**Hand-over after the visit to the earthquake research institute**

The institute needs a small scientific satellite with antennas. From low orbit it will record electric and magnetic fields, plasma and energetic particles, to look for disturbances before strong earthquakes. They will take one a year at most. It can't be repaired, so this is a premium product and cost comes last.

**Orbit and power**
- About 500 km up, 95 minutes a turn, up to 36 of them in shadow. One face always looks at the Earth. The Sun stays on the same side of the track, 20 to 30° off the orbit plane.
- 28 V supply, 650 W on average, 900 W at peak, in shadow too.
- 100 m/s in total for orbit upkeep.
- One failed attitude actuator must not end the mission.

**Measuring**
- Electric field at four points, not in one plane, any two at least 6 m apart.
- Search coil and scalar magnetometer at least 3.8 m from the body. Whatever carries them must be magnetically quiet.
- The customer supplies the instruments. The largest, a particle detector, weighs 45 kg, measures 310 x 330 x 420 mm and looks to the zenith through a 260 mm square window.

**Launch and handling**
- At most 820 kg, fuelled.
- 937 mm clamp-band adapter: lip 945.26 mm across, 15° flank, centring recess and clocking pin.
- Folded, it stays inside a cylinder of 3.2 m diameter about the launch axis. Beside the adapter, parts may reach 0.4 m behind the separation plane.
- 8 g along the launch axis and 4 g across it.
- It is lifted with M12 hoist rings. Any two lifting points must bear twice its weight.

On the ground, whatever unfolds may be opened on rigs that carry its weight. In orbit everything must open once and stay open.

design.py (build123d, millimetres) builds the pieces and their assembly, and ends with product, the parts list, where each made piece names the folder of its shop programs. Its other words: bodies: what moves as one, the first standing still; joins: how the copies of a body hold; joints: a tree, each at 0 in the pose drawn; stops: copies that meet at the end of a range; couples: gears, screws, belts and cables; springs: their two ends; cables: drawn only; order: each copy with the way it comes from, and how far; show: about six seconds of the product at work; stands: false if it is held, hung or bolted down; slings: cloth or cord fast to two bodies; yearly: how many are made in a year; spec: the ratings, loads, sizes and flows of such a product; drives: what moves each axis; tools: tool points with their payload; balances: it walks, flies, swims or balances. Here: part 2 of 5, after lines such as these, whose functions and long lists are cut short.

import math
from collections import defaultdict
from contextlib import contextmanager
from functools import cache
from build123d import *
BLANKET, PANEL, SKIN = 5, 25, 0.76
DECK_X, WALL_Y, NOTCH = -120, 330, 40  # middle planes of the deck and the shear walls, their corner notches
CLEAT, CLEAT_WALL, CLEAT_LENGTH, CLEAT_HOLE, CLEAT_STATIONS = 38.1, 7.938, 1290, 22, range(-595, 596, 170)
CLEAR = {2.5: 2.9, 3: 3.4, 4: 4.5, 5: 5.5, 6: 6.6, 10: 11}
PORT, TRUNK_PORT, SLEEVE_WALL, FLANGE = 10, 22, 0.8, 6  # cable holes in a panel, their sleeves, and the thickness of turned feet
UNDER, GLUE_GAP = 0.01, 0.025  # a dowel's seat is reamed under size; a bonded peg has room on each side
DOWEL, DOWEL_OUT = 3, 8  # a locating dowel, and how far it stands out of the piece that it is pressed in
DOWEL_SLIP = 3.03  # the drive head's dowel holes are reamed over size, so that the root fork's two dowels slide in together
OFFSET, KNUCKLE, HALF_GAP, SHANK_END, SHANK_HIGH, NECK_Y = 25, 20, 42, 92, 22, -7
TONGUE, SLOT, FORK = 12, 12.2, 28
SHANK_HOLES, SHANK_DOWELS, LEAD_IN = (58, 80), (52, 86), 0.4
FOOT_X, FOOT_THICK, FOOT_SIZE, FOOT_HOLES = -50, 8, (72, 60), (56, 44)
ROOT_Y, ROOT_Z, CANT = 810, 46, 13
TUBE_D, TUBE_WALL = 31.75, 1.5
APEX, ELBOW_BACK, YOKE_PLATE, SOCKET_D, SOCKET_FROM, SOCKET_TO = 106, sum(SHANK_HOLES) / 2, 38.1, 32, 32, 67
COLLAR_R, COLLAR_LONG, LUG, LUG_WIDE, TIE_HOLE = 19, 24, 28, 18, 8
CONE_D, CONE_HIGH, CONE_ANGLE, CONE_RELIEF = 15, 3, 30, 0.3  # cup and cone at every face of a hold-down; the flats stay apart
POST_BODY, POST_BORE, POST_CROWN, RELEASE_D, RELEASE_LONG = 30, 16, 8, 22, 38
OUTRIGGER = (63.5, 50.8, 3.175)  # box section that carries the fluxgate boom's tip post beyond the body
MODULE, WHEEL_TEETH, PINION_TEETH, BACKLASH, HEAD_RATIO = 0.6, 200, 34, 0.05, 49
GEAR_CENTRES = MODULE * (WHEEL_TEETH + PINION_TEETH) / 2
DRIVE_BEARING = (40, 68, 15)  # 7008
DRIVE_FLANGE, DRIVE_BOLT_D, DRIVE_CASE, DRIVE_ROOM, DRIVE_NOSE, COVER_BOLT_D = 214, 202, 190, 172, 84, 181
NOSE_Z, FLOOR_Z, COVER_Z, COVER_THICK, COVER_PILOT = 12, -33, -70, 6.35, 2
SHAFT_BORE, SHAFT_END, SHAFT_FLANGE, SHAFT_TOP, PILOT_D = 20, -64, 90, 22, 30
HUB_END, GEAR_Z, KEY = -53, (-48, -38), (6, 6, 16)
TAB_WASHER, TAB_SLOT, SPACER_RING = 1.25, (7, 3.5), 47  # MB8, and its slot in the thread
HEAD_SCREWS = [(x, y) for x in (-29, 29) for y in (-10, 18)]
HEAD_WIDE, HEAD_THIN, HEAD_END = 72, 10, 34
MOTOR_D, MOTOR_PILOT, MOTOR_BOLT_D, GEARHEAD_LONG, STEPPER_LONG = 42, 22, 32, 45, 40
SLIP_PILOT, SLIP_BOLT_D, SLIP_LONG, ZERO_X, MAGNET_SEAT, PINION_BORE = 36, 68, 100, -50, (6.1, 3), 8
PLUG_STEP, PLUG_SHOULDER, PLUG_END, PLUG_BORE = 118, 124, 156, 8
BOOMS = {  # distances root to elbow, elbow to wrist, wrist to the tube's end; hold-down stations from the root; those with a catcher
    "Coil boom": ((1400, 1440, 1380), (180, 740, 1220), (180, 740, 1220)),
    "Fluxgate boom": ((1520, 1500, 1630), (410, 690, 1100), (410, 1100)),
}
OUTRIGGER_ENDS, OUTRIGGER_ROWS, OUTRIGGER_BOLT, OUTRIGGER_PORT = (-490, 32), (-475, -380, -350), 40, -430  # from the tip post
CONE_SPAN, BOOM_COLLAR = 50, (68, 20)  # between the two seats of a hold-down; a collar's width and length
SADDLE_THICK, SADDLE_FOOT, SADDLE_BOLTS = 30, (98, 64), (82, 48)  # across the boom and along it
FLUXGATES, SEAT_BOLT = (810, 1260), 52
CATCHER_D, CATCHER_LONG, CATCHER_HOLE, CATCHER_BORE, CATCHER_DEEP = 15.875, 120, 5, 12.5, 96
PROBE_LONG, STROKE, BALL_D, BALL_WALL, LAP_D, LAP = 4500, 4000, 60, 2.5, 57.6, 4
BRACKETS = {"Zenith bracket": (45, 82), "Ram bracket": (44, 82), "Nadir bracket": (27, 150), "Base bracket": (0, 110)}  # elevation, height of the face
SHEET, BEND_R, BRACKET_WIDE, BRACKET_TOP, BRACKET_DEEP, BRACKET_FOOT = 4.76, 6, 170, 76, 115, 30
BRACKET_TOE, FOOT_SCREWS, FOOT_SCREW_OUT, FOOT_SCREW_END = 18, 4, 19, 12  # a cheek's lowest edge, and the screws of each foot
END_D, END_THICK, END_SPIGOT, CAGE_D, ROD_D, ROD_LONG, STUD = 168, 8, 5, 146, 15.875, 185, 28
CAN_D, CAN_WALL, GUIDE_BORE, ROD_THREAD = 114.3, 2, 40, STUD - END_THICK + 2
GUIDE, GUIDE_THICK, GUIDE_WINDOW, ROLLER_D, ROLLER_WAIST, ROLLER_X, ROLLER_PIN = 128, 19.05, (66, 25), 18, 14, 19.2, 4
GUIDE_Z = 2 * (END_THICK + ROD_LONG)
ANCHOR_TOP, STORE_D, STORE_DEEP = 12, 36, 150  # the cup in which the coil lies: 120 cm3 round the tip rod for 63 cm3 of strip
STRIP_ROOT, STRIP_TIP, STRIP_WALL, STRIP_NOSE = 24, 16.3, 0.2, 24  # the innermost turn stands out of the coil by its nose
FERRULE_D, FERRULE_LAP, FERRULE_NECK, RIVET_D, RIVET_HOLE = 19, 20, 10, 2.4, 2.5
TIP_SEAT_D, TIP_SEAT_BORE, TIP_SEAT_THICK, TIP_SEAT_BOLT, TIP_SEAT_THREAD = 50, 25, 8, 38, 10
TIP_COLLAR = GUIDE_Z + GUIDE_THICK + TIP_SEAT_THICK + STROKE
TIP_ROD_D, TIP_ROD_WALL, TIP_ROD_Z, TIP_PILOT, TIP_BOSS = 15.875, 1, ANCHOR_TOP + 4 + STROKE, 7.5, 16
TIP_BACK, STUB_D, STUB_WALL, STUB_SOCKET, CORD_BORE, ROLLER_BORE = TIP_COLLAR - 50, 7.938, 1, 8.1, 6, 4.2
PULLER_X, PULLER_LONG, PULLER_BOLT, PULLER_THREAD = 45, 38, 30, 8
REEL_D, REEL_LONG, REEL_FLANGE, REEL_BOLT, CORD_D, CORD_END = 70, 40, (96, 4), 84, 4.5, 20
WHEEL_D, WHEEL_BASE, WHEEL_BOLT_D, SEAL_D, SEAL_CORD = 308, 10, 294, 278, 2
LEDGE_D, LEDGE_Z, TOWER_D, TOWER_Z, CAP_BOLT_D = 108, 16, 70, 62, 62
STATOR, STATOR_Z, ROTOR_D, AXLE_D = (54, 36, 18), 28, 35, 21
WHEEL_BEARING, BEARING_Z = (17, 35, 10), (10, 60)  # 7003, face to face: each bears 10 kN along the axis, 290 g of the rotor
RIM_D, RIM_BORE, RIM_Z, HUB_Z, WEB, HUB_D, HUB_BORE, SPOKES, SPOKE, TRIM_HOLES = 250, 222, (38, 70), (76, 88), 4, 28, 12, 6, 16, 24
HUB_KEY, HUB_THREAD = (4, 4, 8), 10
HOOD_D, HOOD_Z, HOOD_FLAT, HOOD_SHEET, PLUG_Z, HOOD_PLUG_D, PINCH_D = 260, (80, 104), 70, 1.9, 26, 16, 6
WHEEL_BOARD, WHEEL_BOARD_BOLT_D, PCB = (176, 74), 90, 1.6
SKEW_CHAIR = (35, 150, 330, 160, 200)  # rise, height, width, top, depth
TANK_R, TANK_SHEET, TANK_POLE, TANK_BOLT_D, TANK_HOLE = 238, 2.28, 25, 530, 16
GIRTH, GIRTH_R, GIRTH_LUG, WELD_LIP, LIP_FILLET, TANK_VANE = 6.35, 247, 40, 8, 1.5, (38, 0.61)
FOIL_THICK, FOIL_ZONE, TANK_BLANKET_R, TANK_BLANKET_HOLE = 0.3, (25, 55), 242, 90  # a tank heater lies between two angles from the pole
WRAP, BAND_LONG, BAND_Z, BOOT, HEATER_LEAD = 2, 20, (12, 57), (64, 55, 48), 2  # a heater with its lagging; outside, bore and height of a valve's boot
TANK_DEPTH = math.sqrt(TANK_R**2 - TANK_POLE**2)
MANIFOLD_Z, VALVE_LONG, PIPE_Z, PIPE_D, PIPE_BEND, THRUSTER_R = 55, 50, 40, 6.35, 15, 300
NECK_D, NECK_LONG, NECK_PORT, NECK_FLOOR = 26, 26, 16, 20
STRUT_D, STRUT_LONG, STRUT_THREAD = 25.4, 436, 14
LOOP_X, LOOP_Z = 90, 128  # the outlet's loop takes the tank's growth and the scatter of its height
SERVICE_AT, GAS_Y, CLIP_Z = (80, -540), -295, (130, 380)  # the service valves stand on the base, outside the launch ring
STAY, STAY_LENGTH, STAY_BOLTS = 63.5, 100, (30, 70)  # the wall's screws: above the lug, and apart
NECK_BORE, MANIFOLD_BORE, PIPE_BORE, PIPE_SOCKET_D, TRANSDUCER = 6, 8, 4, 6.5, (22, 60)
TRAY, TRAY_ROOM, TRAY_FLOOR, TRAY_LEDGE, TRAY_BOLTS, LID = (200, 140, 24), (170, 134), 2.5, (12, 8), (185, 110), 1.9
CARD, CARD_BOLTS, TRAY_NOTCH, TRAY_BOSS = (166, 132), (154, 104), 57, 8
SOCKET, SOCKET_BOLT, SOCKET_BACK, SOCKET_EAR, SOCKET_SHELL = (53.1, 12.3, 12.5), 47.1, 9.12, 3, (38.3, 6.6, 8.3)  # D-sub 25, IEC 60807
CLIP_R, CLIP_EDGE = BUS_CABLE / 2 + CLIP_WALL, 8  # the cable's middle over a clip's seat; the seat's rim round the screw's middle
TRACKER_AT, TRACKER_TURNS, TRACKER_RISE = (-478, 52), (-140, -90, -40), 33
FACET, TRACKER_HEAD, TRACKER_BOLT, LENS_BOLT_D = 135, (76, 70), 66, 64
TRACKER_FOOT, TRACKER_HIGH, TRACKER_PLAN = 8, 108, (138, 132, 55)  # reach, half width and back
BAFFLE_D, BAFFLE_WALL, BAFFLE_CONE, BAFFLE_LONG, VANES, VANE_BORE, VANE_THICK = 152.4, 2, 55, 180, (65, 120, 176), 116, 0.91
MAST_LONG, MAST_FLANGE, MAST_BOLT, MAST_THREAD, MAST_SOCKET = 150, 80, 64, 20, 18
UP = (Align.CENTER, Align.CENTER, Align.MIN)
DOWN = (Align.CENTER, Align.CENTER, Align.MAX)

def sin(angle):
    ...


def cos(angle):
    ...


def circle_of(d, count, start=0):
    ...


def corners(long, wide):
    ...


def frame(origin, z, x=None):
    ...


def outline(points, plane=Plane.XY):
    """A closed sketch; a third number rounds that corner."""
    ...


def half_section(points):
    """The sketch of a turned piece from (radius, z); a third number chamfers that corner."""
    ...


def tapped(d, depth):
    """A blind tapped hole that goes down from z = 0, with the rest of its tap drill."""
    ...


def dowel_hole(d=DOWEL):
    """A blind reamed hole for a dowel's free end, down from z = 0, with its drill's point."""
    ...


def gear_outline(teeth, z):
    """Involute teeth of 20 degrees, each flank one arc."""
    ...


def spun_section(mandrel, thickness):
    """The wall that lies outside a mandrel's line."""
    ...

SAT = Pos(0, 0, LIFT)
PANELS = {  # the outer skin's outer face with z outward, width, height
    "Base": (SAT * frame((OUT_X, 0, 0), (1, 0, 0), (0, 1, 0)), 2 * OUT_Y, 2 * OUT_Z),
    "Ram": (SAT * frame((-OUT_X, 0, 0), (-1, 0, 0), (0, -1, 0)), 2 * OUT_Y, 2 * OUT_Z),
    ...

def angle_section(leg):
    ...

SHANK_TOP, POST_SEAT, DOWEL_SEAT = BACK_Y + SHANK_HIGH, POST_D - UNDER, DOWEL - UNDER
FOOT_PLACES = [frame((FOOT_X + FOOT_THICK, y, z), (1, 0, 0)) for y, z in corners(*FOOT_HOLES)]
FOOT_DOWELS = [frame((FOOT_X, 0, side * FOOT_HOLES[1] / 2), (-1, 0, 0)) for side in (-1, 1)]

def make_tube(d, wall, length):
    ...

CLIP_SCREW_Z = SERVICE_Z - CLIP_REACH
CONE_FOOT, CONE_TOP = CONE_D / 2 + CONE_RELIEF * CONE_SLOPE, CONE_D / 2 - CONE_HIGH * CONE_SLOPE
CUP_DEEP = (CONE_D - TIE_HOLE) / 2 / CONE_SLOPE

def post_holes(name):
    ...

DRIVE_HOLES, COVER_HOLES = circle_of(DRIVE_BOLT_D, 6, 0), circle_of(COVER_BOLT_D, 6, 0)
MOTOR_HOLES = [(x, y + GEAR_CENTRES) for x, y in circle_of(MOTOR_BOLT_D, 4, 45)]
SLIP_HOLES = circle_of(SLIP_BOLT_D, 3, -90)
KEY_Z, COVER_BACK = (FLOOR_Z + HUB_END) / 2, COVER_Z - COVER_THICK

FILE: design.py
@cache
def make_drive_housing():
    """Bearing seats N7."""
    seat, wide = DRIVE_BEARING[1] / 2 - 0.012, DRIVE_BEARING[2]
    with BuildPart() as housing:
        revolve(half_section([(seat, NOSE_Z, 0.5), (DRIVE_NOSE / 2, NOSE_Z, 1), (DRIVE_NOSE / 2, -PANEL), (DRIVE_FLANGE / 2, -PANEL, 0.5),
                              (DRIVE_FLANGE / 2, FLOOR_Z), (DRIVE_CASE / 2, FLOOR_Z), (DRIVE_CASE / 2, COVER_Z, 0.5), (DRIVE_ROOM / 2, COVER_Z, 0.5),
                              (DRIVE_ROOM / 2, FLOOR_Z), (seat, FLOOR_Z, 0.5), (seat, FLOOR_Z + wide), (seat - 4, FLOOR_Z + wide), (seat - 4, NOSE_Z - wide),
                              (seat, NOSE_Z - wide)]), Axis.Z)
        with Locations(*DRIVE_HOLES):
            Hole(CLEAR[5] / 2)
        with Locations(*[frame((x, y, COVER_Z), (0, 0, -1)) for x, y in COVER_HOLES]):
            add(tapped(4, 12), mode=Mode.SUBTRACT)
    return housing.part


@cache
def make_drive_shaft():
    """Hollow for the wing's cable; its flange runs 0.5 over the housing's nose as a labyrinth. Bearing seats k5; M40 x 1.5 for the lock nut."""
    r, bore, gap = DRIVE_BEARING[0] / 2, SHAFT_BORE / 2, NOSE_Z + 0.5
    seat = r + 0.005
    with BuildPart() as shaft:
        revolve(half_section([(bore, SHAFT_END, 0.5), (r, SHAFT_END, 1), (r, FLOOR_Z - 1), (seat, FLOOR_Z), (seat, NOSE_Z), (r + 4, NOSE_Z), (r + 4, gap),
                              (SHAFT_FLANGE / 2, gap), (SHAFT_FLANGE / 2, SHAFT_TOP, 0.5), (PILOT_D / 2 - 0.02, SHAFT_TOP),
                              (PILOT_D / 2 - 0.02, SHAFT_TOP + 3, 0.5), (bore, SHAFT_TOP + 3, 1)]), Axis.Z)
        with Locations(*[(x, y, SHAFT_TOP) for x, y in HEAD_SCREWS]):
            Hole(2.5, SHAFT_TOP - NOSE_Z)
        with BuildSketch(Plane(origin=(r, 0, KEY_Z), x_dir=(0, 0, 1), z_dir=(1, 0, 0))):
            SlotOverall(KEY[2], KEY[0])  # DIN 6885 keyway
        extrude(amount=-3.5, mode=Mode.SUBTRACT)
        with BuildSketch(Plane(origin=(-r, 0, SHAFT_END), x_dir=(0, 0, 1), z_dir=(-1, 0, 0))):
            SlotCenterToCenter(2 * (HUB_END - SHAFT_END), TAB_SLOT[0])
        extrude(amount=-TAB_SLOT[1], mode=Mode.SUBTRACT)
    return shaft.part


SPACER_Z = (FLOOR_Z + DRIVE_BEARING[2], NOSE_Z - DRIVE_BEARING[2])


@cache
def make_bearing_spacer():
    """As long as the housing's shoulder, and of its metal: the nut is drawn tight, and the matched bearings keep the preload that they are ground to."""
    bore = DRIVE_BEARING[0] / 2 + 0.05
    with BuildPart() as spacer:
        revolve(half_section([(bore, SPACER_Z[0], 0.4), (SPACER_RING / 2, SPACER_Z[0]), (SPACER_RING / 2, SPACER_Z[1]), (bore, SPACER_Z[1], 0.4)]), Axis.Z)
    return spacer.part


KEYWAY, KEYWAY_WIDE = DRIVE_BEARING[0] / 2 + 2.8, KEY[0] + 0.06  # DIN 6885, D10


@cache
def make_drive_wheel():
    """Hardened like its pinion. The teeth of both are brushed with PFPE vacuum grease that holds molybdenum disulphide, and the closed housing keeps it in."""
    with BuildPart() as wheel:
        extrude(gear_outline(WHEEL_TEETH, GEAR_Z[0]), GEAR_Z[1] - GEAR_Z[0], dir=(0, 0, 1))
        revolve(half_section([(0, HUB_END), (28, HUB_END, 0.5), (28, GEAR_Z[1]), (24, GEAR_Z[1]), (24, FLOOR_Z), (0, FLOOR_Z)]), Axis.Z)
        Hole(DRIVE_BEARING[0] / 2 + 0.025)  # F7, for the shaft is a bearing seat
        with Locations((0, 0, KEY_Z)):
            Box(KEYWAY, KEYWAY_WIDE, 30, align=(Align.MIN, Align.CENTER, Align.CENTER), mode=Mode.SUBTRACT)
        with Locations((ZERO_X, 0, GEAR_Z[0])):
            Hole(MAGNET_SEAT[0] / 2, MAGNET_SEAT[1])
    return wheel.part


PINION_Z, PINION_HUB = (GEAR_Z[0] - 1, GEAR_Z[1] + 1), -66
PINION_SCREW = frame((9, 0, PINION_HUB + 7), (1, 0, 0))


@cache
def make_drive_pinion():
    with BuildPart() as pinion:
        extrude(gear_outline(PINION_TEETH, PINION_Z[0]), PINION_Z[1] - PINION_Z[0], dir=(0, 0, 1))
        revolve(half_section([(0, PINION_HUB), (9, PINION_HUB, 0.5), (9, PINION_Z[0]), (0, PINION_Z[0])]), Axis.Z)
        with Locations((0, 0, PINION_HUB)):
            Hole(PINION_BORE / 2)
        with Locations(PINION_SCREW):
            Hole(2, 9)
    return pinion.part


@cache
def make_drive_cover():
    """Its pilot, with 0.06 of play in the housing, sets the gears' centre distance."""
    with BuildPart() as cover:
        Cylinder(DRIVE_CASE / 2, COVER_THICK, align=UP)
        Cylinder(DRIVE_ROOM / 2 - 0.03, COVER_THICK + COVER_PILOT, align=UP)
        for places, d in ((COVER_HOLES, CLEAR[4]), (MOTOR_HOLES, CLEAR[3]), (SLIP_HOLES, 4), ([(0, 0)], SLIP_PILOT), ([(0, GEAR_CENTRES)], MOTOR_PILOT),
                          ([(ZERO_X, 0)], 8)):
            with Locations(*places):
                Hole(d / 2)
    return cover.part


DRIVE = PANELS["Wing"][0] * Rot(0, 0, 180)
WING = SAT * frame((0, ROOT_Y, ROOT_Z), (1, 0, 0), (0, cos(CANT), -sin(CANT)))
ROOT_SEAT = DRIVE.inverse() * WING * Pos(FOOT_X, 0, 0)
HEAD_HOLES = [DRIVE.inverse() * WING * place * Pos(0, 0, -FOOT_THICK) for place in FOOT_PLACES]
HEAD_DOWELS = [DRIVE.inverse() * WING * place * Rot(180, 0, 0) for place in FOOT_DOWELS]
HEAD_CLIP = Pos(CLIP_SCREW_Z, HEAD_END - CLIP_EDGE, SHAFT_TOP + HEAD_THIN)


@cache
def make_drive_head():
    """The wedge between the drive's shaft and the root hinge, which gives the wing its cant; an ear on its aft side carries the cable's clip."""
    low, high = ((ROOT_SEAT * Pos(0, side * FOOT_SIZE[0] / 2, 0)).position for side in (-1, 1))
    step = SHAFT_TOP + HEAD_THIN
    with BuildPart() as head:
        extrude(outline([(HEAD_END, SHAFT_TOP), (HEAD_END, step), (low.Y + 4, step, 8), (low.Y, low.Z), (high.Y, high.Z), (high.Y, SHAFT_TOP)], Plane.YZ),
                HEAD_WIDE / 2, both=True)
        with Locations(HEAD_CLIP):
            with Locations((CLIP_EDGE, 0)):
                Box(CLIP_SCREW_Z + CLIP_EDGE - HEAD_WIDE / 2, 2 * CLIP_EDGE, HEAD_THIN, align=(Align.MAX, Align.CENTER, Align.MAX))
            Hole(2.5, HEAD_THIN)  # M5
        Hole(PILOT_D / 2)
        with Locations(*HEAD_SCREWS):
            Hole(CLEAR[5] / 2)
        with Locations(*HEAD_HOLES):
            add(tapped(5, 12), mode=Mode.SUBTRACT)
        with Locations(*HEAD_DOWELS):
            add(dowel_hole(DOWEL_SLIP), mode=Mode.SUBTRACT)
    return head.part


# ================================================================ hinged booms
PLUG_HOLES, PLUG_DOWELS = ([frame((TONGUE / 2, 0, x), (-1, 0, 0)) for x in row] for row in (SHANK_HOLES, SHANK_DOWELS))


@cache
def make_tube_plug():
    """z is the distance from the hinge's axis; a shank lies on its flat, and the cables leave by its bore."""
    spigot, start = TUBE_D / 2 - TUBE_WALL - 0.1, HALF_GAP + 2
    with BuildPart() as plug:
        revolve(half_section([(0, start), (TUBE_D / 2, start, 1), (TUBE_D / 2, PLUG_SHOULDER), (spigot, PLUG_SHOULDER), (spigot, PLUG_END, 1),
                              (PLUG_BORE / 2, PLUG_END), (PLUG_BORE / 2, PLUG_STEP - 4), (0, PLUG_STEP - 4)]), Axis.Z)
        with Locations((TONGUE / 2, 0, PLUG_STEP)):
            Box(TUBE_D, 2 * TUBE_D, PLUG_STEP, align=(Align.MAX, Align.CENTER, Align.MAX), mode=Mode.SUBTRACT)
        with Locations(*PLUG_HOLES):
            Hole(2.5, TUBE_D)
        with Locations(*PLUG_DOWELS):
            Hole(DOWEL / 2, TUBE_D)
    return plug.part


SEGMENTS = ("inner", "middle", "outer")


def tube_length(boom, k):
    return BOOMS[boom][0][k] - PLUG_SHOULDER * (1 if k == 2 else 2)


def tube_holes(boom, k):
    return [frame((0, -TUBE_D / 2, x - PLUG_SHOULDER), (0, -1, 0)) for x in FLUXGATES if (boom, k) == ("Fluxgate boom", 2)]


def tie_stations(boom, k):
    """Where a segment's collars sit, from its own hinge."""
    (inner, middle, _), stations, _ = BOOMS[boom]
    return [(s, inner - s, s + middle - inner)[k] for s in stations]


@cache
def make_boom_tube(boom, k):
    with BuildPart() as tube:
        add(make_tube(TUBE_D, TUBE_WALL, tube_length(boom, k)))
        for place in tube_holes(boom, k):
            with Locations(place):
                Hole(PLUG_BORE / 2, 5)
        with Locations(*[frame((0, 0, s - PLUG_SHOULDER), (0, 1, 0)) for s in tie_stations(boom, k)]):
            Hole(TIE_HOLE / 2)
    return tube.part


CONE_PLACES = circle_of(CONE_SPAN, 2)
SADDLE_HOLES = circle_of(SADDLE_BOLTS[0], 2) + circle_of(SADDLE_BOLTS[1], 2, 90)


@cache
def make_boom_collar():
    """Bonded on a tube, with the boom folded in its jig. Folded, its two cones sit in the cups of the next, and the tie goes through the middle:
    its 3 kN keep the stack shut against 75 N m."""
    wide, long = BOOM_COLLAR
    with BuildPart() as collar:
        with Locations((0, CONE_RELIEF / 2)):
            Box(wide, 2 * OFFSET - CONE_RELIEF, long)
        Hole(SOCKET_D / 2)
        with Locations(*[frame((x, CONE_RELIEF - OFFSET, 0), (0, -1, 0)) for x, _ in CONE_PLACES]):
            Cone(CONE_FOOT, CONE_TOP, CONE_HIGH + CONE_RELIEF, align=UP)
        with Locations(frame((0, OFFSET, 0), (0, 1, 0), (1, 0, 0))):
            with Locations(*CONE_PLACES):
                Cone(TIE_HOLE / 2, CONE_D / 2, CUP_DEEP, align=DOWN, mode=Mode.SUBTRACT)
            with Locations((0, 0), *CONE_PLACES):
                Hole(TIE_HOLE / 2, 2 * OFFSET + CONE_HIGH)
    return collar.part


@cache
def make_boom_saddle():
    """x is across the boom. The knife that anchors and cuts its tie sits in the pocket underneath, between the two cones."""
    top = -FOOT_X - CONE_RELIEF
    with BuildPart() as saddle:
        with BuildSketch():
            RectangleRounded(*SADDLE_FOOT, 20)
        extrude(amount=FLANGE)
        with BuildSketch():
            RectangleRounded(BOOM_COLLAR[0], SADDLE_THICK, 4)
        extrude(amount=top)
        with Locations(*[(x, y, top) for x, y in CONE_PLACES]):
            Cone(CONE_FOOT, CONE_TOP, CONE_HIGH + CONE_RELIEF, align=UP)
        Cylinder(RELEASE_D / 2, RELEASE_LONG, align=UP, mode=Mode.SUBTRACT)
        Hole(TIE_HOLE / 2)
        with Locations(*SADDLE_HOLES):
            Hole(CLEAR[5] / 2)
    return saddle.part


OUTRIGGER_HOLES = [(x, side * OUTRIGGER_BOLT / 2) for x in OUTRIGGER_ROWS for side in (-1, 1)]


@cache
def make_outrigger():
    """The tip post stands over the origin, and its knife's lead runs inside; the upper wall has a key's hole over each screw."""
    (wide, high, wall), (back, front) = OUTRIGGER, OUTRIGGER_ENDS
    with BuildPart() as beam:
        with BuildSketch(Plane.YZ.offset(back)):
            with Locations((0, high / 2)):
                Rectangle(wide, high)
                Rectangle(wide - 2 * wall, high - 2 * wall, mode=Mode.SUBTRACT)
        extrude(amount=front - back)
        for z, holes, d in ((0, OUTRIGGER_HOLES, CLEAR[5]), (0, [(OUTRIGGER_PORT, 0)], PORT), (high, [(0, 0), *OUTRIGGER_HOLES], PORT),
                            (high, post_holes("Tip post"), CLEAR[5])):
            with Locations(*[(x, y, z) for x, y in holes]):
                Hole(d / 2, wall)
    return beam.part


@cache
def make_tie_catcher():
    """The tie is tensioned on its top, and springs back into it when it is cut."""
    spigot, floor = TIE_HOLE / 2 - 0.05, CATCHER_LONG - CATCHER_DEEP
    with BuildPart() as catcher:
        revolve(half_section([(CATCHER_HOLE / 2, -12), (spigot, -12, 0.4), (spigot, 0), (CATCHER_D / 2, 0), (CATCHER_D / 2, CATCHER_LONG, 0.8),
                              (CATCHER_BORE / 2, CATCHER_LONG), (CATCHER_BORE / 2, floor), (CATCHER_HOLE / 2, floor)]), Axis.Z)
    return catcher.part


SEAT_HOLES = [frame((x, -OFFSET, 0), (0, -1, 0)) for x in (-SEAT_BOLT / 2, 0, SEAT_BOLT / 2)]


@cache
def make_sensor_seat():
    with BuildPart() as seat:
        with BuildSketch() as sketch:
            Circle(COLLAR_R)
            Rectangle(2 * COLLAR_R, OFFSET, align=(Align.CENTER, Align.MAX))
            with Locations((0, 3 - OFFSET)):
                Rectangle(SEAT_BOLT + 14, 6)
            fillet([v for v in sketch.vertices() if abs(v.Y + OFFSET - 6) < 0.1 and abs(v.X) < COLLAR_R + 1], 3.5)
        extrude(amount=COLLAR_LONG / 2, both=True)
        Hole(SOCKET_D / 2)
        for place, d in zip(SEAT_HOLES, (CLEAR[4], PLUG_BORE, CLEAR[4])):
            with Locations(place):
                Hole(d / 2, 12)
    return seat.part


# ================================================================ probe booms
def bracket_shape(rise, height, wide, top, deep):
    """A bent chair on z = 0: a face that looks along x, raised by rise; two cheeks behind it, each with a foot.
    Gives the face's place, how far down it reaches, the ends of a cheek's edges as (x, z), and the feet's holes."""
    bend = BEND_R + SHEET
    face = frame((0, 0, height), (cos(rise), 0, sin(rise)), (-sin(rise), 0, cos(rise)))
    bottom = (bend * (1 + sin(rise)) + BRACKET_TOE - height) / cos(rise)
    low, high = ((face * Pos(x, 0, -bend)).position for x in (bottom, top))
    cheek = [(low.X, bend), (low.X, low.Z), (high.X, high.Z), (low.X - deep, bend)]
    pitch = round((deep - 2 * FOOT_SCREW_END) / (FOOT_SCREWS - 1))
    holes = [(low.X - FOOT_SCREW_END - k * pitch, side * (wide / 2 + FOOT_SCREW_OUT)) for k in range(FOOT_SCREWS) for side in (-1, 1)]
    return face, bottom, cheek, holes


def bend_ring(centre, x, y):
    """The section of a square bend about centre, in the quadrant of the signs x and y."""
    with BuildSketch() as sketch:
        with Locations(centre):
            Circle(BEND_R + SHEET)
            Circle(BEND_R, mode=Mode.SUBTRACT)
        with Locations((centre[0] + x * BEND_R, centre[1] + y * BEND_R)):
            Rectangle(2 * BEND_R, 2 * BEND_R, mode=Mode.INTERSECT)
    return sketch.sketch


def bent_chair(sizes, face_holes):
    _, _, wide, top, deep = sizes
    face, bottom, cheek, foot_holes = bracket_shape(*sizes)
    bend, half, front = BEND_R + SHEET, wide / 2, cheek[0][0]
    with BuildPart() as chair:
        with Locations(face * Pos((bottom + top) / 2, 0)):
            Box(top - bottom, wide - 2 * bend, SHEET, align=DOWN)
        for side in (-1, 1):
            extrude(face * Plane.YZ.offset(bottom).location * bend_ring((side * (half - bend), -bend), side, 1), top - bottom)
            extrude(outline(cheek, Plane.XZ.offset(-side * (half - SHEET / 2))), SHEET / 2, both=True)
            extrude(Plane.YZ.offset(front - deep) * bend_ring((side * (half + BEND_R), bend), -side, -1), deep)
            with Locations((front - deep / 2, side * (half + (BEND_R + BRACKET_FOOT) / 2))):
                Box(deep, BRACKET_FOOT - BEND_R, SHEET, align=UP)
        with Locations(*foot_holes):
            Hole(CLEAR[5] / 2, 2 * SHEET)
        for x, y, d in face_holes:
            with Locations(face * Pos(x, y)):
                Hole(d / 2, 2 * SHEET)
    return chair.part


CAGE_HOLES = circle_of(CAGE_D, 4, 45)
REEL_HOLES = circle_of(REEL_BOLT, 2, 90)

BRACKET_HOLES = [(x, y, CLEAR[6]) for x, y in CAGE_HOLES] + [(x, y, CLEAR[4]) for x, y in REEL_HOLES] + [(0, 0, PORT)]


def bracket_sizes(name):
    return (*BRACKETS[name], BRACKET_WIDE, BRACKET_TOP, BRACKET_DEEP)


@cache
def make_probe_bracket(name):
    return bent_chair(bracket_sizes(name), BRACKET_HOLES)


@cache
def make_canister_end():
    """The spigot leaves room for the raw tube's bore; the adhesive fills it."""
    spigot = CAN_D / 2 - CAN_WALL - 0.55
    with BuildPart() as end:
        revolve(half_section([(GUIDE_BORE / 2, 0, 0.5), (END_D / 2, 0, 0.5), (END_D / 2, END_THICK, 0.5), (spigot, END_THICK),
                              (spigot, END_THICK + END_SPIGOT, 1), (spigot - 3, END_THICK + END_SPIGOT), (spigot - 3, END_THICK),
                              (GUIDE_BORE / 2, END_THICK, 0.5)]), Axis.Z)
        with Locations(*CAGE_HOLES):
            Hole(CLEAR[6] / 2)
        with Locations(*REEL_HOLES):
            Hole(2)
    return end.part


def make_canister():
    return make_tube(CAN_D, CAN_WALL, ROD_LONG)


@cache
def make_cage_rod():
    """M6 at both ends, so that one rod screws onto the stud of the one before."""
    with BuildPart() as rod:
        revolve(half_section([(0, 0), (ROD_D / 2, 0, 0.5), (ROD_D / 2, ROD_LONG, 0.5), (3, ROD_LONG), (3, ROD_LONG + STUD, 0.6), (0, ROD_LONG + STUD)]), Axis.Z)
        with Locations(Rot(180, 0, 0)):
            add(tapped(6, ROD_THREAD), mode=Mode.SUBTRACT)
    return rod.part


ROLLER_PLACES = [frame((side * ROLLER_X, 0, GUIDE_THICK / 2), (0, 1, 0)) for side in (-1, 1)]
PULLER_HOLES = [(PULLER_X + 9, side * PULLER_BOLT / 2) for side in (-1, 1)]
TIP_SEAT_HOLES = circle_of(TIP_SEAT_BOLT, 2, 90)
GUIDE_WAIST = 50


@cache
def make_guide_head():
    with BuildPart() as head:
        with BuildSketch():
            RectangleRounded(GUIDE, GUIDE, 12)
            with Locations((0, GUIDE / 2), (0, -GUIDE / 2)):
                RectangleRounded(76, GUIDE - GUIDE_WAIST, 8, mode=Mode.SUBTRACT)
            RectangleRounded(*GUIDE_WINDOW, 4.2, mode=Mode.SUBTRACT)
        extrude(amount=GUIDE_THICK)
        with Locations(*CAGE_HOLES):
            Hole(CLEAR[6] / 2)
        with Locations(*ROLLER_PLACES):
            Hole((ROLLER_PIN - UNDER) / 2, GUIDE_WAIST / 2 + 1)
        with Locations(*[(x, y, GUIDE_THICK) for x, y in PULLER_HOLES]):
            add(tapped(4, PULLER_THREAD), mode=Mode.SUBTRACT)
        with Locations(*[(x, y, GUIDE_THICK) for x, y in TIP_SEAT_HOLES]):
            add(tapped(3, TIP_SEAT_THREAD), mode=Mode.SUBTRACT)
    return head.part


@cache
def make_guide_roller():
    half = GUIDE_WINDOW[1] / 2 - 0.2
    with BuildPart() as roller:
        revolve(half_section([(ROLLER_BORE / 2, -half), (ROLLER_D / 2, -half), (ROLLER_D / 2, -7), (ROLLER_WAIST / 2, -3), (ROLLER_WAIST / 2, 3), (ROLLER_D / 2, 7),
                              (ROLLER_D / 2, half), (ROLLER_BORE / 2, half)]), Axis.Z)
    return roller.part


STORE_TOP = ANCHOR_TOP + STORE_DEEP


@cache
def make_strip_anchor():
    """The cup that stores the coil, 0.08 tight in the canister's end; the strip's outermost turn is bonded to its wall."""
    seat, wall, flange = GUIDE_BORE / 2 + 0.04, STORE_D / 2 + 2, GUIDE_BORE / 2 + 2
    with BuildPart() as anchor:
        revolve(half_section([(CORD_BORE / 2, 0.5), (seat, 0.5, 0.5), (seat, END_THICK), (flange, END_THICK), (flange, ANCHOR_TOP), (wall, ANCHOR_TOP),
                              (wall, STORE_TOP, 0.4), (STORE_D / 2, STORE_TOP), (STORE_D / 2, ANCHOR_TOP), (CORD_BORE / 2, ANCHOR_TOP)]), Axis.Z)
    return anchor.part


STRIP_END = STORE_TOP + STROKE + STRIP_NOSE


def rivet_places(d, end):
    """On a diameter, in a piece in which the strip ends at z = end."""
    return [frame((x, y, end - FERRULE_LAP / 2), (x, y, 0)) for x, y in circle_of(d, 2)]


@cache
def make_boom_strip():
    """A helical strip, shot out and locked on itself as a tapered tube, its innermost turn riveted to the tip rod; its turns are not drawn."""
    store, root, tip, end = STORE_D / 2 - 0.05, STRIP_ROOT / 2, STRIP_TIP / 2, STRIP_END - ANCHOR_TOP
    outside = [(store, 0), (store, STORE_DEEP), (root, 2 * STORE_DEEP), (root, GUIDE_Z), (tip, STROKE), (tip, end)]
    with BuildPart() as strip:
        revolve(half_section(outside + [(r - STRIP_WALL, z) for r, z in reversed(outside)]), Axis.Z)
        with Locations(*rivet_places(STRIP_TIP, end)):
            Hole(RIVET_HOLE / 2, 2)
    return strip.part


FERRULE_BORES = (STRIP_TIP + 0.1, 16)


@cache
def make_strip_ferrule():
    """Bonded on the tip rod. The strip's end bears on its shoulder at z = 0, and two rivets go through ferrule, strip and rod."""
    lap, neck = (d / 2 for d in FERRULE_BORES)
    with BuildPart() as ferrule:
        revolve(half_section([(lap, -FERRULE_LAP), (FERRULE_D / 2, -FERRULE_LAP, 0.3), (FERRULE_D / 2, FERRULE_NECK, 0.8), (neck, FERRULE_NECK), (neck, 0),
                              (lap, 0)]), Axis.Z)
        with Locations(*rivet_places(FERRULE_D, 0)):
            Hole(RIVET_HOLE / 2, 3)
    return ferrule.part


@cache
def make_tip_seat():
    """Stowed, the tip's pilot stands in its bore, and the tip rod in the coil 390 below: the ball can't swing."""
    bore, rim = TIP_SEAT_BORE / 2, TIP_SEAT_D / 2
    with BuildPart() as seat:
        revolve(half_section([(bore, 0), (rim, 0), (rim, TIP_SEAT_THICK, 0.5), (bore, TIP_SEAT_THICK, 0.5)]), Axis.Z)
        with Locations(*TIP_SEAT_HOLES):
            Hole(CLEAR[3] / 2)
    return seat.part


@cache
def make_tip_rod():
    with BuildPart() as rod:
        add(make_tube(TIP_ROD_D, TIP_ROD_WALL, TIP_COLLAR - TIP_PILOT - TIP_ROD_Z))
        with Locations(*rivet_places(TIP_ROD_D, STRIP_END - TIP_ROD_Z)):
            Hole(RIVET_HOLE / 2, 3)
    return rod.part


TIP_SHANK = TIP_COLLAR - TIP_BACK
POLE_D, POLE_LONG, STUB_FLOOR, TAIL_LONG = 12, 8, 4, 44


@cache
def make_tip_piece():
    """Stowed, its collar lies on the seat, under the pin of the pin puller; its pilot has 0.1 of play."""
    shank, pilot, floor = TIP_ROD_D / 2 - TIP_ROD_WALL - 0.15, TIP_SEAT_BORE / 2 - 0.05, TIP_BOSS - POLE_LONG
    with BuildPart() as tip:
        revolve(half_section([(CORD_BORE / 2, -TIP_SHANK), (shank, -TIP_SHANK, 0.8), (shank, -TIP_PILOT), (pilot, -TIP_PILOT, 1), (pilot, 0), (15, 0), (15, 6, 0.5),
                              (8, 6), (8, TIP_BOSS, 0.5), (POLE_D / 2, TIP_BOSS), (POLE_D / 2, floor), (CORD_BORE / 2, floor)]), Axis.Z)
    return tip.part


POLE_Z = math.sqrt((BALL_D / 2) ** 2 - (POLE_D / 2) ** 2)
STUB_Z = TIP_COLLAR + TIP_BOSS - STUB_FLOOR
STUB_LONG = PROBE_LONG - POLE_Z + STUB_FLOOR - STUB_Z


def make_ball_stub():
    return make_tube(STUB_D, STUB_WALL, STUB_LONG)


@cache
def make_ball_shell(outer):
    """Half a probe ball about the origin; the outer half's lip is 0.09 tight in the inner one and clamps the board."""
    with BuildPart() as shell:
        with BuildSketch(Plane.XZ):
            Circle(BALL_D / 2)
            Circle(BALL_D / 2 - BALL_WALL, mode=Mode.SUBTRACT)
            with Locations((POLE_D / 2, 0)):
                Rectangle(BALL_D, BALL_D, align=(Align.MIN, Align.MIN), mode=Mode.INTERSECT)
            if outer:
                with Locations((BALL_D / 2 - BALL_WALL, 0)):
                    Rectangle((LAP_D - BALL_D) / 2 + BALL_WALL + 0.045, LAP - 1, align=(Align.MIN, Align.MAX))
            else:
                Rectangle(LAP_D / 2, LAP, align=(Align.MIN, Align.MIN), mode=Mode.SUBTRACT)
        revolve(axis=Axis.Z)
    return shell.part


@cache
def make_ball_insulator():
    """z = 0 is a pole of the ball, or the tip piece's end: it keeps a guard stub off both."""
    seat = POLE_D / 2 - GLUE_GAP
    with BuildPart() as insulator:
        revolve(half_section([(CORD_BORE / 2, -POLE_LONG), (seat, -POLE_LONG, 0.5), (seat, 0), (8, 0), (8, 8, 1), (STUB_SOCKET / 2, 8),
                              (STUB_SOCKET / 2, -STUB_FLOOR), (CORD_BORE / 2, -STUB_FLOOR)]), Axis.Z)
    return insulator.part


@cache
def make_tail_stub():
    with BuildPart() as stub:
        revolve(half_section([(0, 0), (STUB_D / 2, 0, 0.4), (STUB_D / 2, TAIL_LONG, 1), (0, TAIL_LONG)]), Axis.Z)
    return stub.part


PREAMP_D, GUARD_PAD = LAP_D - 0.6, (10, -8)


@cache
def make_preamp_board():
    with BuildPart() as board:
        Cylinder(PREAMP_D / 2, 1, align=UP)
    return board.part


# ================================================================ reaction wheels
HOOD_HOLES, WHEEL_HOLES = circle_of(WHEEL_BOLT_D, 10), circle_of(WHEEL_BOLT_D, 4, 45)
CAP_HOLES, WHEEL_BOARD_HOLES = circle_of(CAP_BOLT_D, 3, 90), circle_of(WHEEL_BOARD_BOLT_D, 4, 45)
LEAD_HOLE, LEAD_D = frame((0, -TOWER_D / 2, STATOR_Z - 3.5), (0, -1, 0)), 5
SEAL_GROOVE = (2.7, 1.5)


@cache
def make_wheel_base():
    """The lower outer ring slides into its seat and is bonded there, so that no force goes through the balls."""
    seat, bore = WHEEL_BEARING[1] / 2 + 0.012, STATOR[0] / 2 + 0.02
    with BuildPart() as base:
        revolve(half_section([(0, 0), (WHEEL_D / 2, 0, 0.5), (WHEEL_D / 2, WHEEL_BASE, 0.5), (LEDGE_D / 2, WHEEL_BASE), (LEDGE_D / 2, LEDGE_Z),
                              (TOWER_D / 2, LEDGE_Z), (TOWER_D / 2, TOWER_Z, 0.5), (bore, TOWER_Z, 0.5), (bore, STATOR_Z), (bore - 2, STATOR_Z), (bore - 2, 21),
                              (seat, 21, 0.5), (seat, BEARING_Z[0]), (seat - 3, BEARING_Z[0]), (seat - 3, 6), (0, 6)]), Axis.Z)
        with BuildSketch(Plane.XY.offset(WHEEL_BASE)):
            Circle((SEAL_D + SEAL_GROOVE[0]) / 2)
            Circle((SEAL_D - SEAL_GROOVE[0]) / 2, mode=Mode.SUBTRACT)
        extrude(amount=-SEAL_GROOVE[1], mode=Mode.SUBTRACT)
        with Locations(*HOOD_HOLES):
            Hole(2)
        with Locations(*WHEEL_HOLES):
            Hole(CLEAR[5] / 2)
        with Locations(*[(x, y, TOWER_Z) for x, y in CAP_HOLES], *[(x, y, LEDGE_Z) for x, y in WHEEL_BOARD_HOLES]):
            add(tapped(3, 8), mode=Mode.SUBTRACT)
        with Locations(LEAD_HOLE):
            Hole(LEAD_D / 2, 12)
    return base.part


WASHER_Z, WASHER_GAP = BEARING_Z[1] + WHEEL_BEARING[2], 0.7


@cache
def make_bearing_cap():
    """The upper outer ring slides in its greased seat, under the wave washer: 0.024 of play, 0.012 at -40 C. At launch the washer goes flat after 0.1."""
    seat, spigot, lip = WHEEL_BEARING[1] / 2 + 0.012, STATOR[0] / 2, WASHER_Z + WASHER_GAP
    with BuildPart() as cap:
        revolve(half_section([(seat, TOWER_Z - 4, 0.5), (spigot, TOWER_Z - 4, 0.5), (spigot, TOWER_Z), (TOWER_D / 2, TOWER_Z), (TOWER_D / 2, TOWER_Z + 4, 0.5),
                              (seat + 4, TOWER_Z + 4), (seat + 4, lip + 2, 0.5), (seat - 3.5, lip + 2), (seat - 3.5, lip), (seat, lip)]), Axis.Z)
        with Locations(*CAP_HOLES):
            Hole(CLEAR[3] / 2)
    return cap.part


AXLE_END, HUB_SEAT_END = HUB_Z[1] + 12, HUB_Z[1] - 2.5
HUB_KEY_PLACE = frame((HUB_BORE / 2 - 2.5, 0, (HUB_Z[0] + HUB_SEAT_END) / 2), (1, 0, 0), (0, 0, 1))
HUB_KEYWAY = (HUB_BORE / 2 + 1.8, HUB_KEY[0] + 0.05)  # DIN 6885, D10


@cache
def make_wheel_shaft():
    """Bearing seats k5; the flywheel slides on with 0.02 of play, and an M10 nut clamps it against the shoulder."""
    seat, hub, low = WHEEL_BEARING[0] / 2 + 0.004, HUB_BORE / 2 - 0.01, BEARING_Z[0] + WHEEL_BEARING[2]
    with BuildPart() as shaft:
        revolve(half_section([(0, BEARING_Z[0] - 1), (seat, BEARING_Z[0] - 1, 0.5), (seat, low), (AXLE_D / 2, low, 0.3), (AXLE_D / 2, BEARING_Z[1], 0.3),
                              (seat, BEARING_Z[1]), (seat, HUB_Z[0], 0.3), (hub, HUB_Z[0]), (hub, HUB_SEAT_END, 0.4), (HUB_THREAD / 2, HUB_SEAT_END),
                              (HUB_THREAD / 2, AXLE_END, 0.8), (0, AXLE_END)]), Axis.Z)
        with BuildSketch(Plane(HUB_KEY_PLACE)):
            SlotOverall(HUB_KEY[2], HUB_KEY[0])  # DIN 6885 keyway
        extrude(amount=HUB_KEY[1], mode=Mode.SUBTRACT)
    return shaft.part


TRIM_PLACES = circle_of((RIM_D + RIM_BORE) / 2, TRIM_HOLES)


def spoke_window():
    with BuildSketch() as sketch:
        Circle(RIM_BORE / 2 - 8)
        with Locations((SPOKE / 2 / sin(180 / SPOKES), 0)):
            Polygon((0, 0), (RIM_D, -RIM_D * sin(180 / SPOKES) / cos(180 / SPOKES)), (RIM_D, RIM_D * sin(180 / SPOKES) / cos(180 / SPOKES)), align=None,
                    mode=Mode.INTERSECT)
        fillet(sketch.vertices(), 12)
    return sketch.sketch


@cache
def make_flywheel():
    hub, rim = HUB_D / 2, RIM_BORE / 2
    with BuildPart() as wheel:
        revolve(half_section([(HUB_BORE / 2, HUB_Z[0]), (hub, HUB_Z[0]), (rim, RIM_Z[1] - WEB), (rim, RIM_Z[0], 0.5), (RIM_D / 2, RIM_Z[0], 0.5),
                              (RIM_D / 2, RIM_Z[1], 0.5), (rim, RIM_Z[1]), (hub, HUB_Z[0] + WEB + 1), (hub, HUB_Z[1], 0.5), (HUB_BORE / 2, HUB_Z[1])]), Axis.Z)
        with Locations((0, 0, HUB_Z[0])):
            Box(*HUB_KEYWAY, HUB_Z[1] - HUB_Z[0], align=(Align.MIN, Align.CENTER, Align.MIN), mode=Mode.SUBTRACT)
        for k in range(SPOKES):
            extrude(Rot(0, 0, 360 * k / SPOKES) * spoke_window(), HUB_Z[1], mode=Mode.SUBTRACT)
        with Locations(*[(x, y, RIM_Z[1]) for x, y in TRIM_PLACES]):
            add(tapped(3, 6), mode=Mode.SUBTRACT)  # for balancing screws
    return wheel.part


HOOD_DEEP = HOOD_Z[1] - WHEEL_BASE
HOOD_PLUG, HOOD_PINCH = (frame((0, side * HOOD_D / 2, HOOD_Z[1] - PLUG_Z), (0, side, 0)) for side in (1, -1))


def hood_mandrel():
    with BuildLine() as line:
        FilletPolyline((0, 0), (HOOD_FLAT / 2, 0), (HOOD_D / 2, HOOD_Z[1] - HOOD_Z[0]), (HOOD_D / 2, HOOD_DEEP), (WHEEL_D / 2, HOOD_DEEP), radius=5.5)
    return line.line


@cache
def make_wheel_cover():
    """The wheel is pumped down to 20 mbar of dry nitrogen through a tube that is then pinched off: 1.5 W of windage, 0.1 kN on the screws in orbit."""
    with BuildPart() as cover:
        revolve(spun_section(hood_mandrel(), HOOD_SHEET), Axis.Z)
        for places, d in ((HOOD_HOLES, CLEAR[4]), (WHEEL_HOLES, CLEAR[5])):
            with Locations(*places):
                Hole(d / 2)
        with Locations(HOOD_PLUG):
            Hole(HOOD_PLUG_D / 2, 5)
        with Locations(HOOD_PINCH):
            Hole(PINCH_D / 2, 5)
    return cover.part


@cache
def make_wheel_board():
    with BuildPart() as board:
        Cylinder(WHEEL_BOARD[0] / 2, PCB, align=UP)
        Hole(WHEEL_BOARD[1] / 2)
        with Locations(*WHEEL_BOARD_HOLES):
            Hole(1.6)
    return board.part


SKEW_HOLES = [(x, y, CLEAR[5]) for x, y in WHEEL_HOLES] + [(0, 0, 180)]


@cache
def make_wheel_bracket():
    return bent_chair(SKEW_CHAIR, SKEW_HOLES)


# ================================================================ propulsion
TANK_HOLES = circle_of(TANK_BOLT_D, 4)


def tank_mandrel():
    with BuildLine() as line:
        Line((TANK_HOLE / 2, 0), (TANK_POLE, 0))
        CenterArc((0, TANK_DEPTH), TANK_R, math.degrees(math.asin(TANK_POLE / TANK_R)) - 90, 90 - math.degrees(math.asin(TANK_POLE / TANK_R)))
        fillet(line.vertices().sort_by_distance((TANK_POLE, 0, 0))[0], 20)
    return line.line


@cache
def make_tank_dome():
    """104 MPa at 20 bar."""
    with BuildPart() as dome:
        revolve(spun_section(tank_mandrel(), TANK_SHEET), Axis.Z)
    return dome.part


@cache
def make_girth_ring():
    """Machined all over. Its two lips have the domes' bore and wall, and each dome is butt-welded to one, right through and flush inside,
    where it can be X-rayed; its lugs stand on the struts."""
    wall, flange = TANK_R + TANK_SHEET, GIRTH_R - 2
    with BuildPart() as ring:
        with BuildSketch() as sketch:
            Circle(GIRTH_R)
            for turn in (0, 90):
                SlotCenterToCenter(TANK_BOLT_D, GIRTH_LUG, rotation=turn)
            fillet([v for v in sketch.vertices() if abs(math.hypot(v.X, v.Y) - GIRTH_R) < 0.01], 8)
            Circle(TANK_R, mode=Mode.SUBTRACT)
        extrude(amount=GIRTH)
        revolve(outline([(TANK_R, -WELD_LIP), (wall, -WELD_LIP), (wall, 0, LIP_FILLET), (flange, 0), (flange, GIRTH), (wall, GIRTH, LIP_FILLET),
                         (wall, GIRTH + WELD_LIP), (TANK_R, GIRTH + WELD_LIP)], Plane.XZ), Axis.Z)
        with Locations(*TANK_HOLES):
            Hole(CLEAR[5] / 2)
    return ring.part


@cache
def make_tank_vane():
    """Weightless, the hydrazine creeps to the outlet in the corners between vane and wall; y is the height over the pole."""
    wide, thick = TANK_VANE
    with BuildPart() as vane:
        with BuildSketch():
            with Locations((0, TANK_DEPTH)):
                Circle(TANK_R - 0.1)
                Circle(TANK_R - wide, mode=Mode.SUBTRACT)
            with Locations((TANK_HOLE / 2 + 2, 0.1)):
                Rectangle(TANK_R, TANK_DEPTH - 10, align=(Align.MIN, Align.MIN), mode=Mode.INTERSECT)
        extrude(amount=thick)
    return vane.part


VALVE_STUB, PIPE_SOCKET, PIPE_WALL = (12, 8), 8, 0.9
NECK_PLACES = [frame((side * NECK_D / 2, 0, NECK_PORT), (side, 0, 0)) for side in (-1, 1)]


@cache
def pipe_socket(reach):
    """Down from z = 0: a socket in which a pipe is welded, and the passage behind it."""
    r, bore = PIPE_SOCKET_D / 2, PIPE_BORE / 2
    with BuildPart() as hole:
        revolve(half_section([(0, 0), (r, 0), (r, -PIPE_SOCKET), (bore, -PIPE_SOCKET - 0.6 * (r - bore)), (bore, -reach), (0, -reach)]), Axis.Z)
    return hole.part


@cache
def make_tank_neck():
    """A tee: outlet and fill line at the lower pole, gas line and pressure transducer at the upper one."""
    spigot = TANK_HOLE / 2 - 0.1
    with BuildPart() as neck:
        revolve(half_section([(NECK_BORE / 2, -TANK_SHEET), (spigot, -TANK_SHEET, 0.3), (spigot, 0), (18, 0), (18, 3), (NECK_D / 2, 3), (NECK_D / 2, NECK_LONG, 1),
                              (0, NECK_LONG), (0, NECK_FLOOR), (NECK_BORE / 2, NECK_FLOOR)]), Axis.Z)
        with Locations(*NECK_PLACES):
            add(pipe_socket(NECK_D / 2), mode=Mode.SUBTRACT)
    return neck.part


@cache
def make_tank_strut():
    with BuildPart() as strut:
        Cylinder(STRUT_D / 2, STRUT_LONG, align=UP)
        with Locations(Rot(180, 0, 0), (0, 0, STRUT_LONG)):
            add(tapped(5, STRUT_THREAD), mode=Mode.SUBTRACT)
    return strut.part


STAY_HOLE = frame((WALL_Y - PANEL / 2 - TANK_BOLT_D / 2, CLEAT_WALL, 0), (0, 1, 0))
STAY_THREADS = [frame((0, STAY_BOLTS[0], side * STAY_BOLTS[1] / 2), (-1, 0, 0)) for side in (-1, 1)]


@cache
def make_tank_stay():
    """Ties a lug of the tank to a shear wall, so that the struts are not bent at launch."""
    with BuildPart() as stay:
        extrude(angle_section(STAY), STAY_LENGTH / 2, both=True)
        with Locations(STAY_HOLE):
            Hole(CLEAR[5] / 2, CLEAT_WALL)
        with Locations(*STAY_THREADS):
            Hole(2.5, CLEAT_WALL)
    return stay.part


MANIFOLD_D, MANIFOLD_HOLES = 40, circle_of(56, 2)
PIPE_PLACES = [frame((x, y, PIPE_Z), (x, y, 0)) for x, y in circle_of(MANIFOLD_D, 4, 45)]


@cache
def make_manifold():
    socket, floor = VALVE_STUB[0] / 2, MANIFOLD_Z - VALVE_STUB[1]
    with BuildPart() as manifold:
        revolve(half_section([(0, 0), (35, 0), (35, FLANGE, 0.5), (MANIFOLD_D / 2, FLANGE), (MANIFOLD_D / 2, MANIFOLD_Z, 1), (socket, MANIFOLD_Z, 0.3),
                              (socket, floor), (MANIFOLD_BORE / 2, floor), (MANIFOLD_BORE / 2, PIPE_Z - 5), (0, PIPE_Z - 5)]), Axis.Z)
        with Locations(*PIPE_PLACES):
            add(pipe_socket(MANIFOLD_D / 2), mode=Mode.SUBTRACT)
        with Locations(*MANIFOLD_HOLES):
            Hole(CLEAR[5] / 2, 7)
    return manifold.part


PIPE_IN, PIPE_END = PIPE_SOCKET - 0.5, 2.5  # how far a pipe enters its socket, and where it ends in a thruster or a service valve
NECK_REACH = WELD_LIP + TANK_DEPTH + TANK_SHEET + NECK_PORT
OUTLET_Z, GAS_Z, NECK_X = STRUT_LONG - NECK_REACH, STRUT_LONG + GIRTH + NECK_REACH, NECK_D / 2 - PIPE_IN
FILL_AT = (-SERVICE_AT[0], SERVICE_AT[1])
PIPES = {
    "Feed pipe": ((MANIFOLD_D / 2 - PIPE_IN, 0, PIPE_Z), (THRUSTER_R, 0, PIPE_Z), (THRUSTER_R, 0, PIPE_END)),
    "Outlet pipe": ((NECK_X, 0, OUTLET_Z), (LOOP_X, 0, OUTLET_Z), (LOOP_X, 0, LOOP_Z), (0, 0, LOOP_Z), (0, 0, MANIFOLD_Z + VALVE_LONG - PIPE_IN)),
    "Fill pipe": ((-NECK_X, 0, OUTLET_Z), (FILL_AT[0], 0, OUTLET_Z), (*FILL_AT, OUTLET_Z), (*FILL_AT, PIPE_END)),
    "Gas pipe": ((0, -NECK_X, GAS_Z), (0, GAS_Y, GAS_Z), (0, GAS_Y, PIPE_Z), (*SERVICE_AT, PIPE_Z), (*SERVICE_AT, PIPE_END)),
}


@cache
def swept_tube(points, d, wall):
    with BuildPart() as tube:
        with BuildLine():
            FilletPolyline(*points, radius=PIPE_BEND)
        with BuildSketch(Plane(origin=points[0], z_dir=Vector(points[1]) - Vector(points[0]))):
            Circle(d / 2)
            Circle(d / 2 - wall, mode=Mode.SUBTRACT)
        sweep()
    return tube.part


def make_pipe(name):
    return swept_tube(PIPES[name], PIPE_D, PIPE_WALL)


LINE_HEATERS = {  # on, watts; the tank has no diaphragm, so weightless its hydrazine wets the gas line too
    "Feed line heater": ("Feed pipe", 1), "Outlet line heater": ("Outlet pipe", 1), "Fill line heater": ("Fill pipe", 3), "Gas line heater": ("Gas pipe", 5),
}
WRAP_D = PIPE_D + 2 * WRAP


def make_line_heater(name):
    """Heater tape and its lagging, wound on a pipe from weld to weld; their turns are not drawn."""
    first, *middle, last = map(Vector, PIPES[LINE_HEATERS[name][0]])
    start, end = (tuple(point + (inner - point).normalized() * (PIPE_IN + 2)) for point, inner in ((first, middle[0]), (last, middle[-1])))
    return swept_tube((start, *map(tuple, middle), end), WRAP_D, WRAP - GLUE_GAP)


FOIL_LEAD = Pos(0, 0, TANK_DEPTH) * Rot(0, 0, 30) * Rot(0, 180 - FOIL_ZONE[1] + 2, 0)  # z points out through a tank heater's rim


@cache
def make_tank_heater():
    """In a dome's frame; its gores are not drawn."""
    skin = TANK_R + TANK_SHEET + GLUE_GAP
    with BuildPart() as heater:
        with BuildSketch(Plane.XZ):
            with Locations((0, TANK_DEPTH)):
                Circle(skin + FOIL_THICK)
                Circle(skin, mode=Mode.SUBTRACT)
                Polygon((0, 0), *[(2 * skin * sin(angle), -2 * skin * cos(angle)) for angle in FOIL_ZONE], align=None, mode=Mode.INTERSECT)
        revolve(axis=Axis.Z)
    return heater.part


@cache
def make_tank_blanket():
    """In a dome's frame: it is laced round the dome, and taped to the girth ring's flange."""
    inner, outer = TANK_BLANKET_R, TANK_BLANKET_R + BLANKET
    with BuildPart() as blanket:
        with BuildSketch(Plane.XZ):
            with Locations((0, TANK_DEPTH)):
                Circle(outer)
                Circle(inner, mode=Mode.SUBTRACT)
            with Locations((TANK_BLANKET_HOLE / 2, TANK_DEPTH)):
                Rectangle(outer, outer, align=(Align.MIN, Align.MAX), mode=Mode.INTERSECT)
            with Locations((inner, TANK_DEPTH)):
                Rectangle(BLANKET, WELD_LIP, align=(Align.MIN, Align.MIN))
        revolve(axis=Axis.Z)
        with Locations(FOIL_LEAD * Pos(0, 0, outer)):
            Hole(HEATER_LEAD, 2 * BLANKET)
    return blanket.part


SERVICE_D, SERVICE_BAND = 26, 8  # the body of a service valve, and the length of its heater


def make_band_heater(d, long):
    return make_tube(d + 2 * WRAP, WRAP - GLUE_GAP, long)


@cache
def make_valve_boot():
    d, bore, high = BOOT
    with BuildPart() as boot:
        revolve(half_section([(bore / 2, 0), (d / 2, 0), (d / 2, high, 3), (0, high), (0, high - BLANKET), (bore / 2, high - BLANKET)]), Axis.Z)
    return boot.part


# ================================================================ electronics stacks
TRAY_HOLES, CARD_HOLES = corners(*TRAY_BOLTS), corners(*CARD_BOLTS)
SOCKET_HOLES = [(side * SOCKET_BOLT / 2, SOCKET_BACK - CARD[1] / 2) for side in (-1, 1)]
JACK_POST = 5.4
JACK_POSTS = [frame((x, -JACK_POST, SOCKET[2] / 2), (0, -1, 0)) for x, _ in SOCKET_HOLES]
CARD_TOP = TRAY_LEDGE[1] + PCB


@cache
def make_tray():
    with BuildPart() as tray:
        with BuildSketch():
            RectangleRounded(*TRAY[:2], 6)
        extrude(amount=TRAY[2])
        with BuildSketch(Plane.XY.offset(TRAY_LEDGE[1])):
            RectangleRounded(*TRAY_ROOM, 7)
        extrude(amount=TRAY[2], mode=Mode.SUBTRACT)
        with BuildSketch(Plane.XY.offset(TRAY_FLOOR)) as well:
            RectangleRounded(TRAY_ROOM[0] - 2 * TRAY_LEDGE[0], TRAY_ROOM[1], 7)
            for x, y in SOCKET_HOLES:  # a boss under each of the socket's screws
                with Locations((x, y - TRAY_BOSS)):
                    SlotCenterToCenter(2 * TRAY_BOSS, TRAY_BOSS, rotation=90, mode=Mode.SUBTRACT)
            fillet([v for v in well.vertices() if v.Y < 0.1 - TRAY_ROOM[1] / 2 and abs(v.X) < SOCKET_BOLT], 7)
        extrude(amount=TRAY[2], mode=Mode.SUBTRACT)
        with Locations((0, -TRAY[1] / 2, CARD_TOP - 0.5)):
            Box(TRAY_NOTCH, 10, TRAY[2], align=UP, mode=Mode.SUBTRACT)
        with Locations(*TRAY_HOLES):
            Hole(CLEAR[5] / 2)
        with Locations(*CARD_HOLES, *SOCKET_HOLES):
            Hole(1.5)
    return tray.part


@cache
def make_stack_lid():
    with BuildPart() as lid:
        with BuildSketch():
            RectangleRounded(*TRAY[:2], 6)
            with Locations(*TRAY_HOLES):
                Circle(CLEAR[5] / 2, mode=Mode.SUBTRACT)
        extrude(amount=LID)
    return lid.part


@cache
def make_card():
    with BuildPart() as card:
        with BuildSketch():
            RectangleRounded(*CARD, 4)
            with Locations(*CARD_HOLES, *SOCKET_HOLES):
                Circle(1.6, mode=Mode.SUBTRACT)
        extrude(amount=PCB)
    return card.part


# ================================================================ what stands on the faces
TRACKER_HOLES = [(side * (TRACKER_PLAN[1] + 14), y) for side in (-1, 1) for y in (-20, 40)]
TRACKER_DOWELS = [(x, 10) for x, _ in TRACKER_HOLES[::2]]
FACETS = [Rot(0, 0, turn) * Rot(0, 90 - TRACKER_RISE, 0) * Pos(0, 0, FACET) for turn in TRACKER_TURNS]
FACET_HOLES = corners(TRACKER_BOLT, TRACKER_BOLT)
TRACKER_POCKETS = ((120, 124, 47, 30), (74, 100, 47, 76))  # plan and depth


def tracker_plan(reach, half, back, radius):
    """A side for each tracker, two flanks and a back."""
    turn = TRACKER_TURNS[2]
    front = reach * sin((turn + 90) / 2) / cos((turn + 90) / 2)
    right = [(front, -reach, radius), (half, (reach - half * cos(turn)) / sin(turn), radius), (half, back, radius)]
    return right + [(-x, y, r) for x, y, r in reversed(right)]


@cache
def make_tracker_bracket():
    with BuildPart() as bracket:
        extrude(outline(tracker_plan(*TRACKER_PLAN, 6)), TRACKER_HIGH)
        with BuildSketch() as foot:
            add(outline(tracker_plan(*TRACKER_PLAN, 6)))
            with Locations((0, 10)):
                RectangleRounded(2 * TRACKER_HOLES[-1][0] + 24, 90, 8)
            fillet([v for v in foot.vertices() if abs(v.Y + 35) < 0.1 and abs(v.X) < TRACKER_PLAN[1] + 1], 10)
        extrude(amount=TRACKER_FOOT)
        for *plan, top in TRACKER_POCKETS:
            extrude(outline(tracker_plan(*plan, 12)), top, mode=Mode.SUBTRACT)
        with Locations(*FACETS):
            Box(300, 300, 100, align=UP, mode=Mode.SUBTRACT)
            Hole(PORT / 2, 60)
            with Locations(*FACET_HOLES):
                add(tapped(4, 8), mode=Mode.SUBTRACT)
        with Locations(*TRACKER_HOLES):
            Hole(CLEAR[5] / 2)
        with Locations(*TRACKER_DOWELS):
            Hole(DOWEL_SEAT / 2)
    return bracket.part


LENS_HOLES = circle_of(LENS_BOLT_D, 3)


@cache
def make_baffle_cone():
    neck, rim = TRACKER_HEAD[0] / 2 + 4, BAFFLE_D / 2
    spigot = rim - BAFFLE_WALL - 0.1
    with BuildPart() as cone:
        revolve(half_section([(22, 0), (neck, 0, 0.5), (neck, 12), (rim, BAFFLE_CONE - 6), (rim, BAFFLE_CONE), (spigot, BAFFLE_CONE), (spigot, BAFFLE_CONE + 10, 0.6),
                              (spigot - 2, BAFFLE_CONE + 10), (spigot - 2, BAFFLE_CONE - 6), (neck - 3, 13), (neck - 3, 4), (22, 4)]), Axis.Z)
        with Locations(*LENS_HOLES):
            Hole(CLEAR[3] / 2, 5)
    return cone.part


def make_baffle_tube():
    return make_tube(BAFFLE_D, BAFFLE_WALL, BAFFLE_LONG)


VANE_D = BAFFLE_D - 2 * BAFFLE_WALL - 0.2


def make_baffle_vane():
    return make_tube(VANE_D, (VANE_D - VANE_BORE) / 2, VANE_THICK)


MAST_HOLES = circle_of(MAST_BOLT, 3)


@cache
def make_antenna_mast():
    """M20 x 1.5 for the antenna."""
    bore = (MAST_THREAD - 1.5) / 2
    with BuildPart() as mast:
        revolve(half_section([(bore, 0), (MAST_FLANGE / 2, 0), (MAST_FLANGE / 2, FLANGE, 0.5), (25, FLANGE), (25, 30), (14, 60), (14, MAST_LONG, 0.5),
                              (MAST_THREAD / 2, MAST_LONG), (MAST_THREAD / 2, MAST_LONG - MAST_SOCKET), (bore, MAST_LONG - MAST_SOCKET)]), Axis.Z)
        with Locations(*MAST_HOLES):
            Hole(CLEAR[5] / 2)
    return mast.part
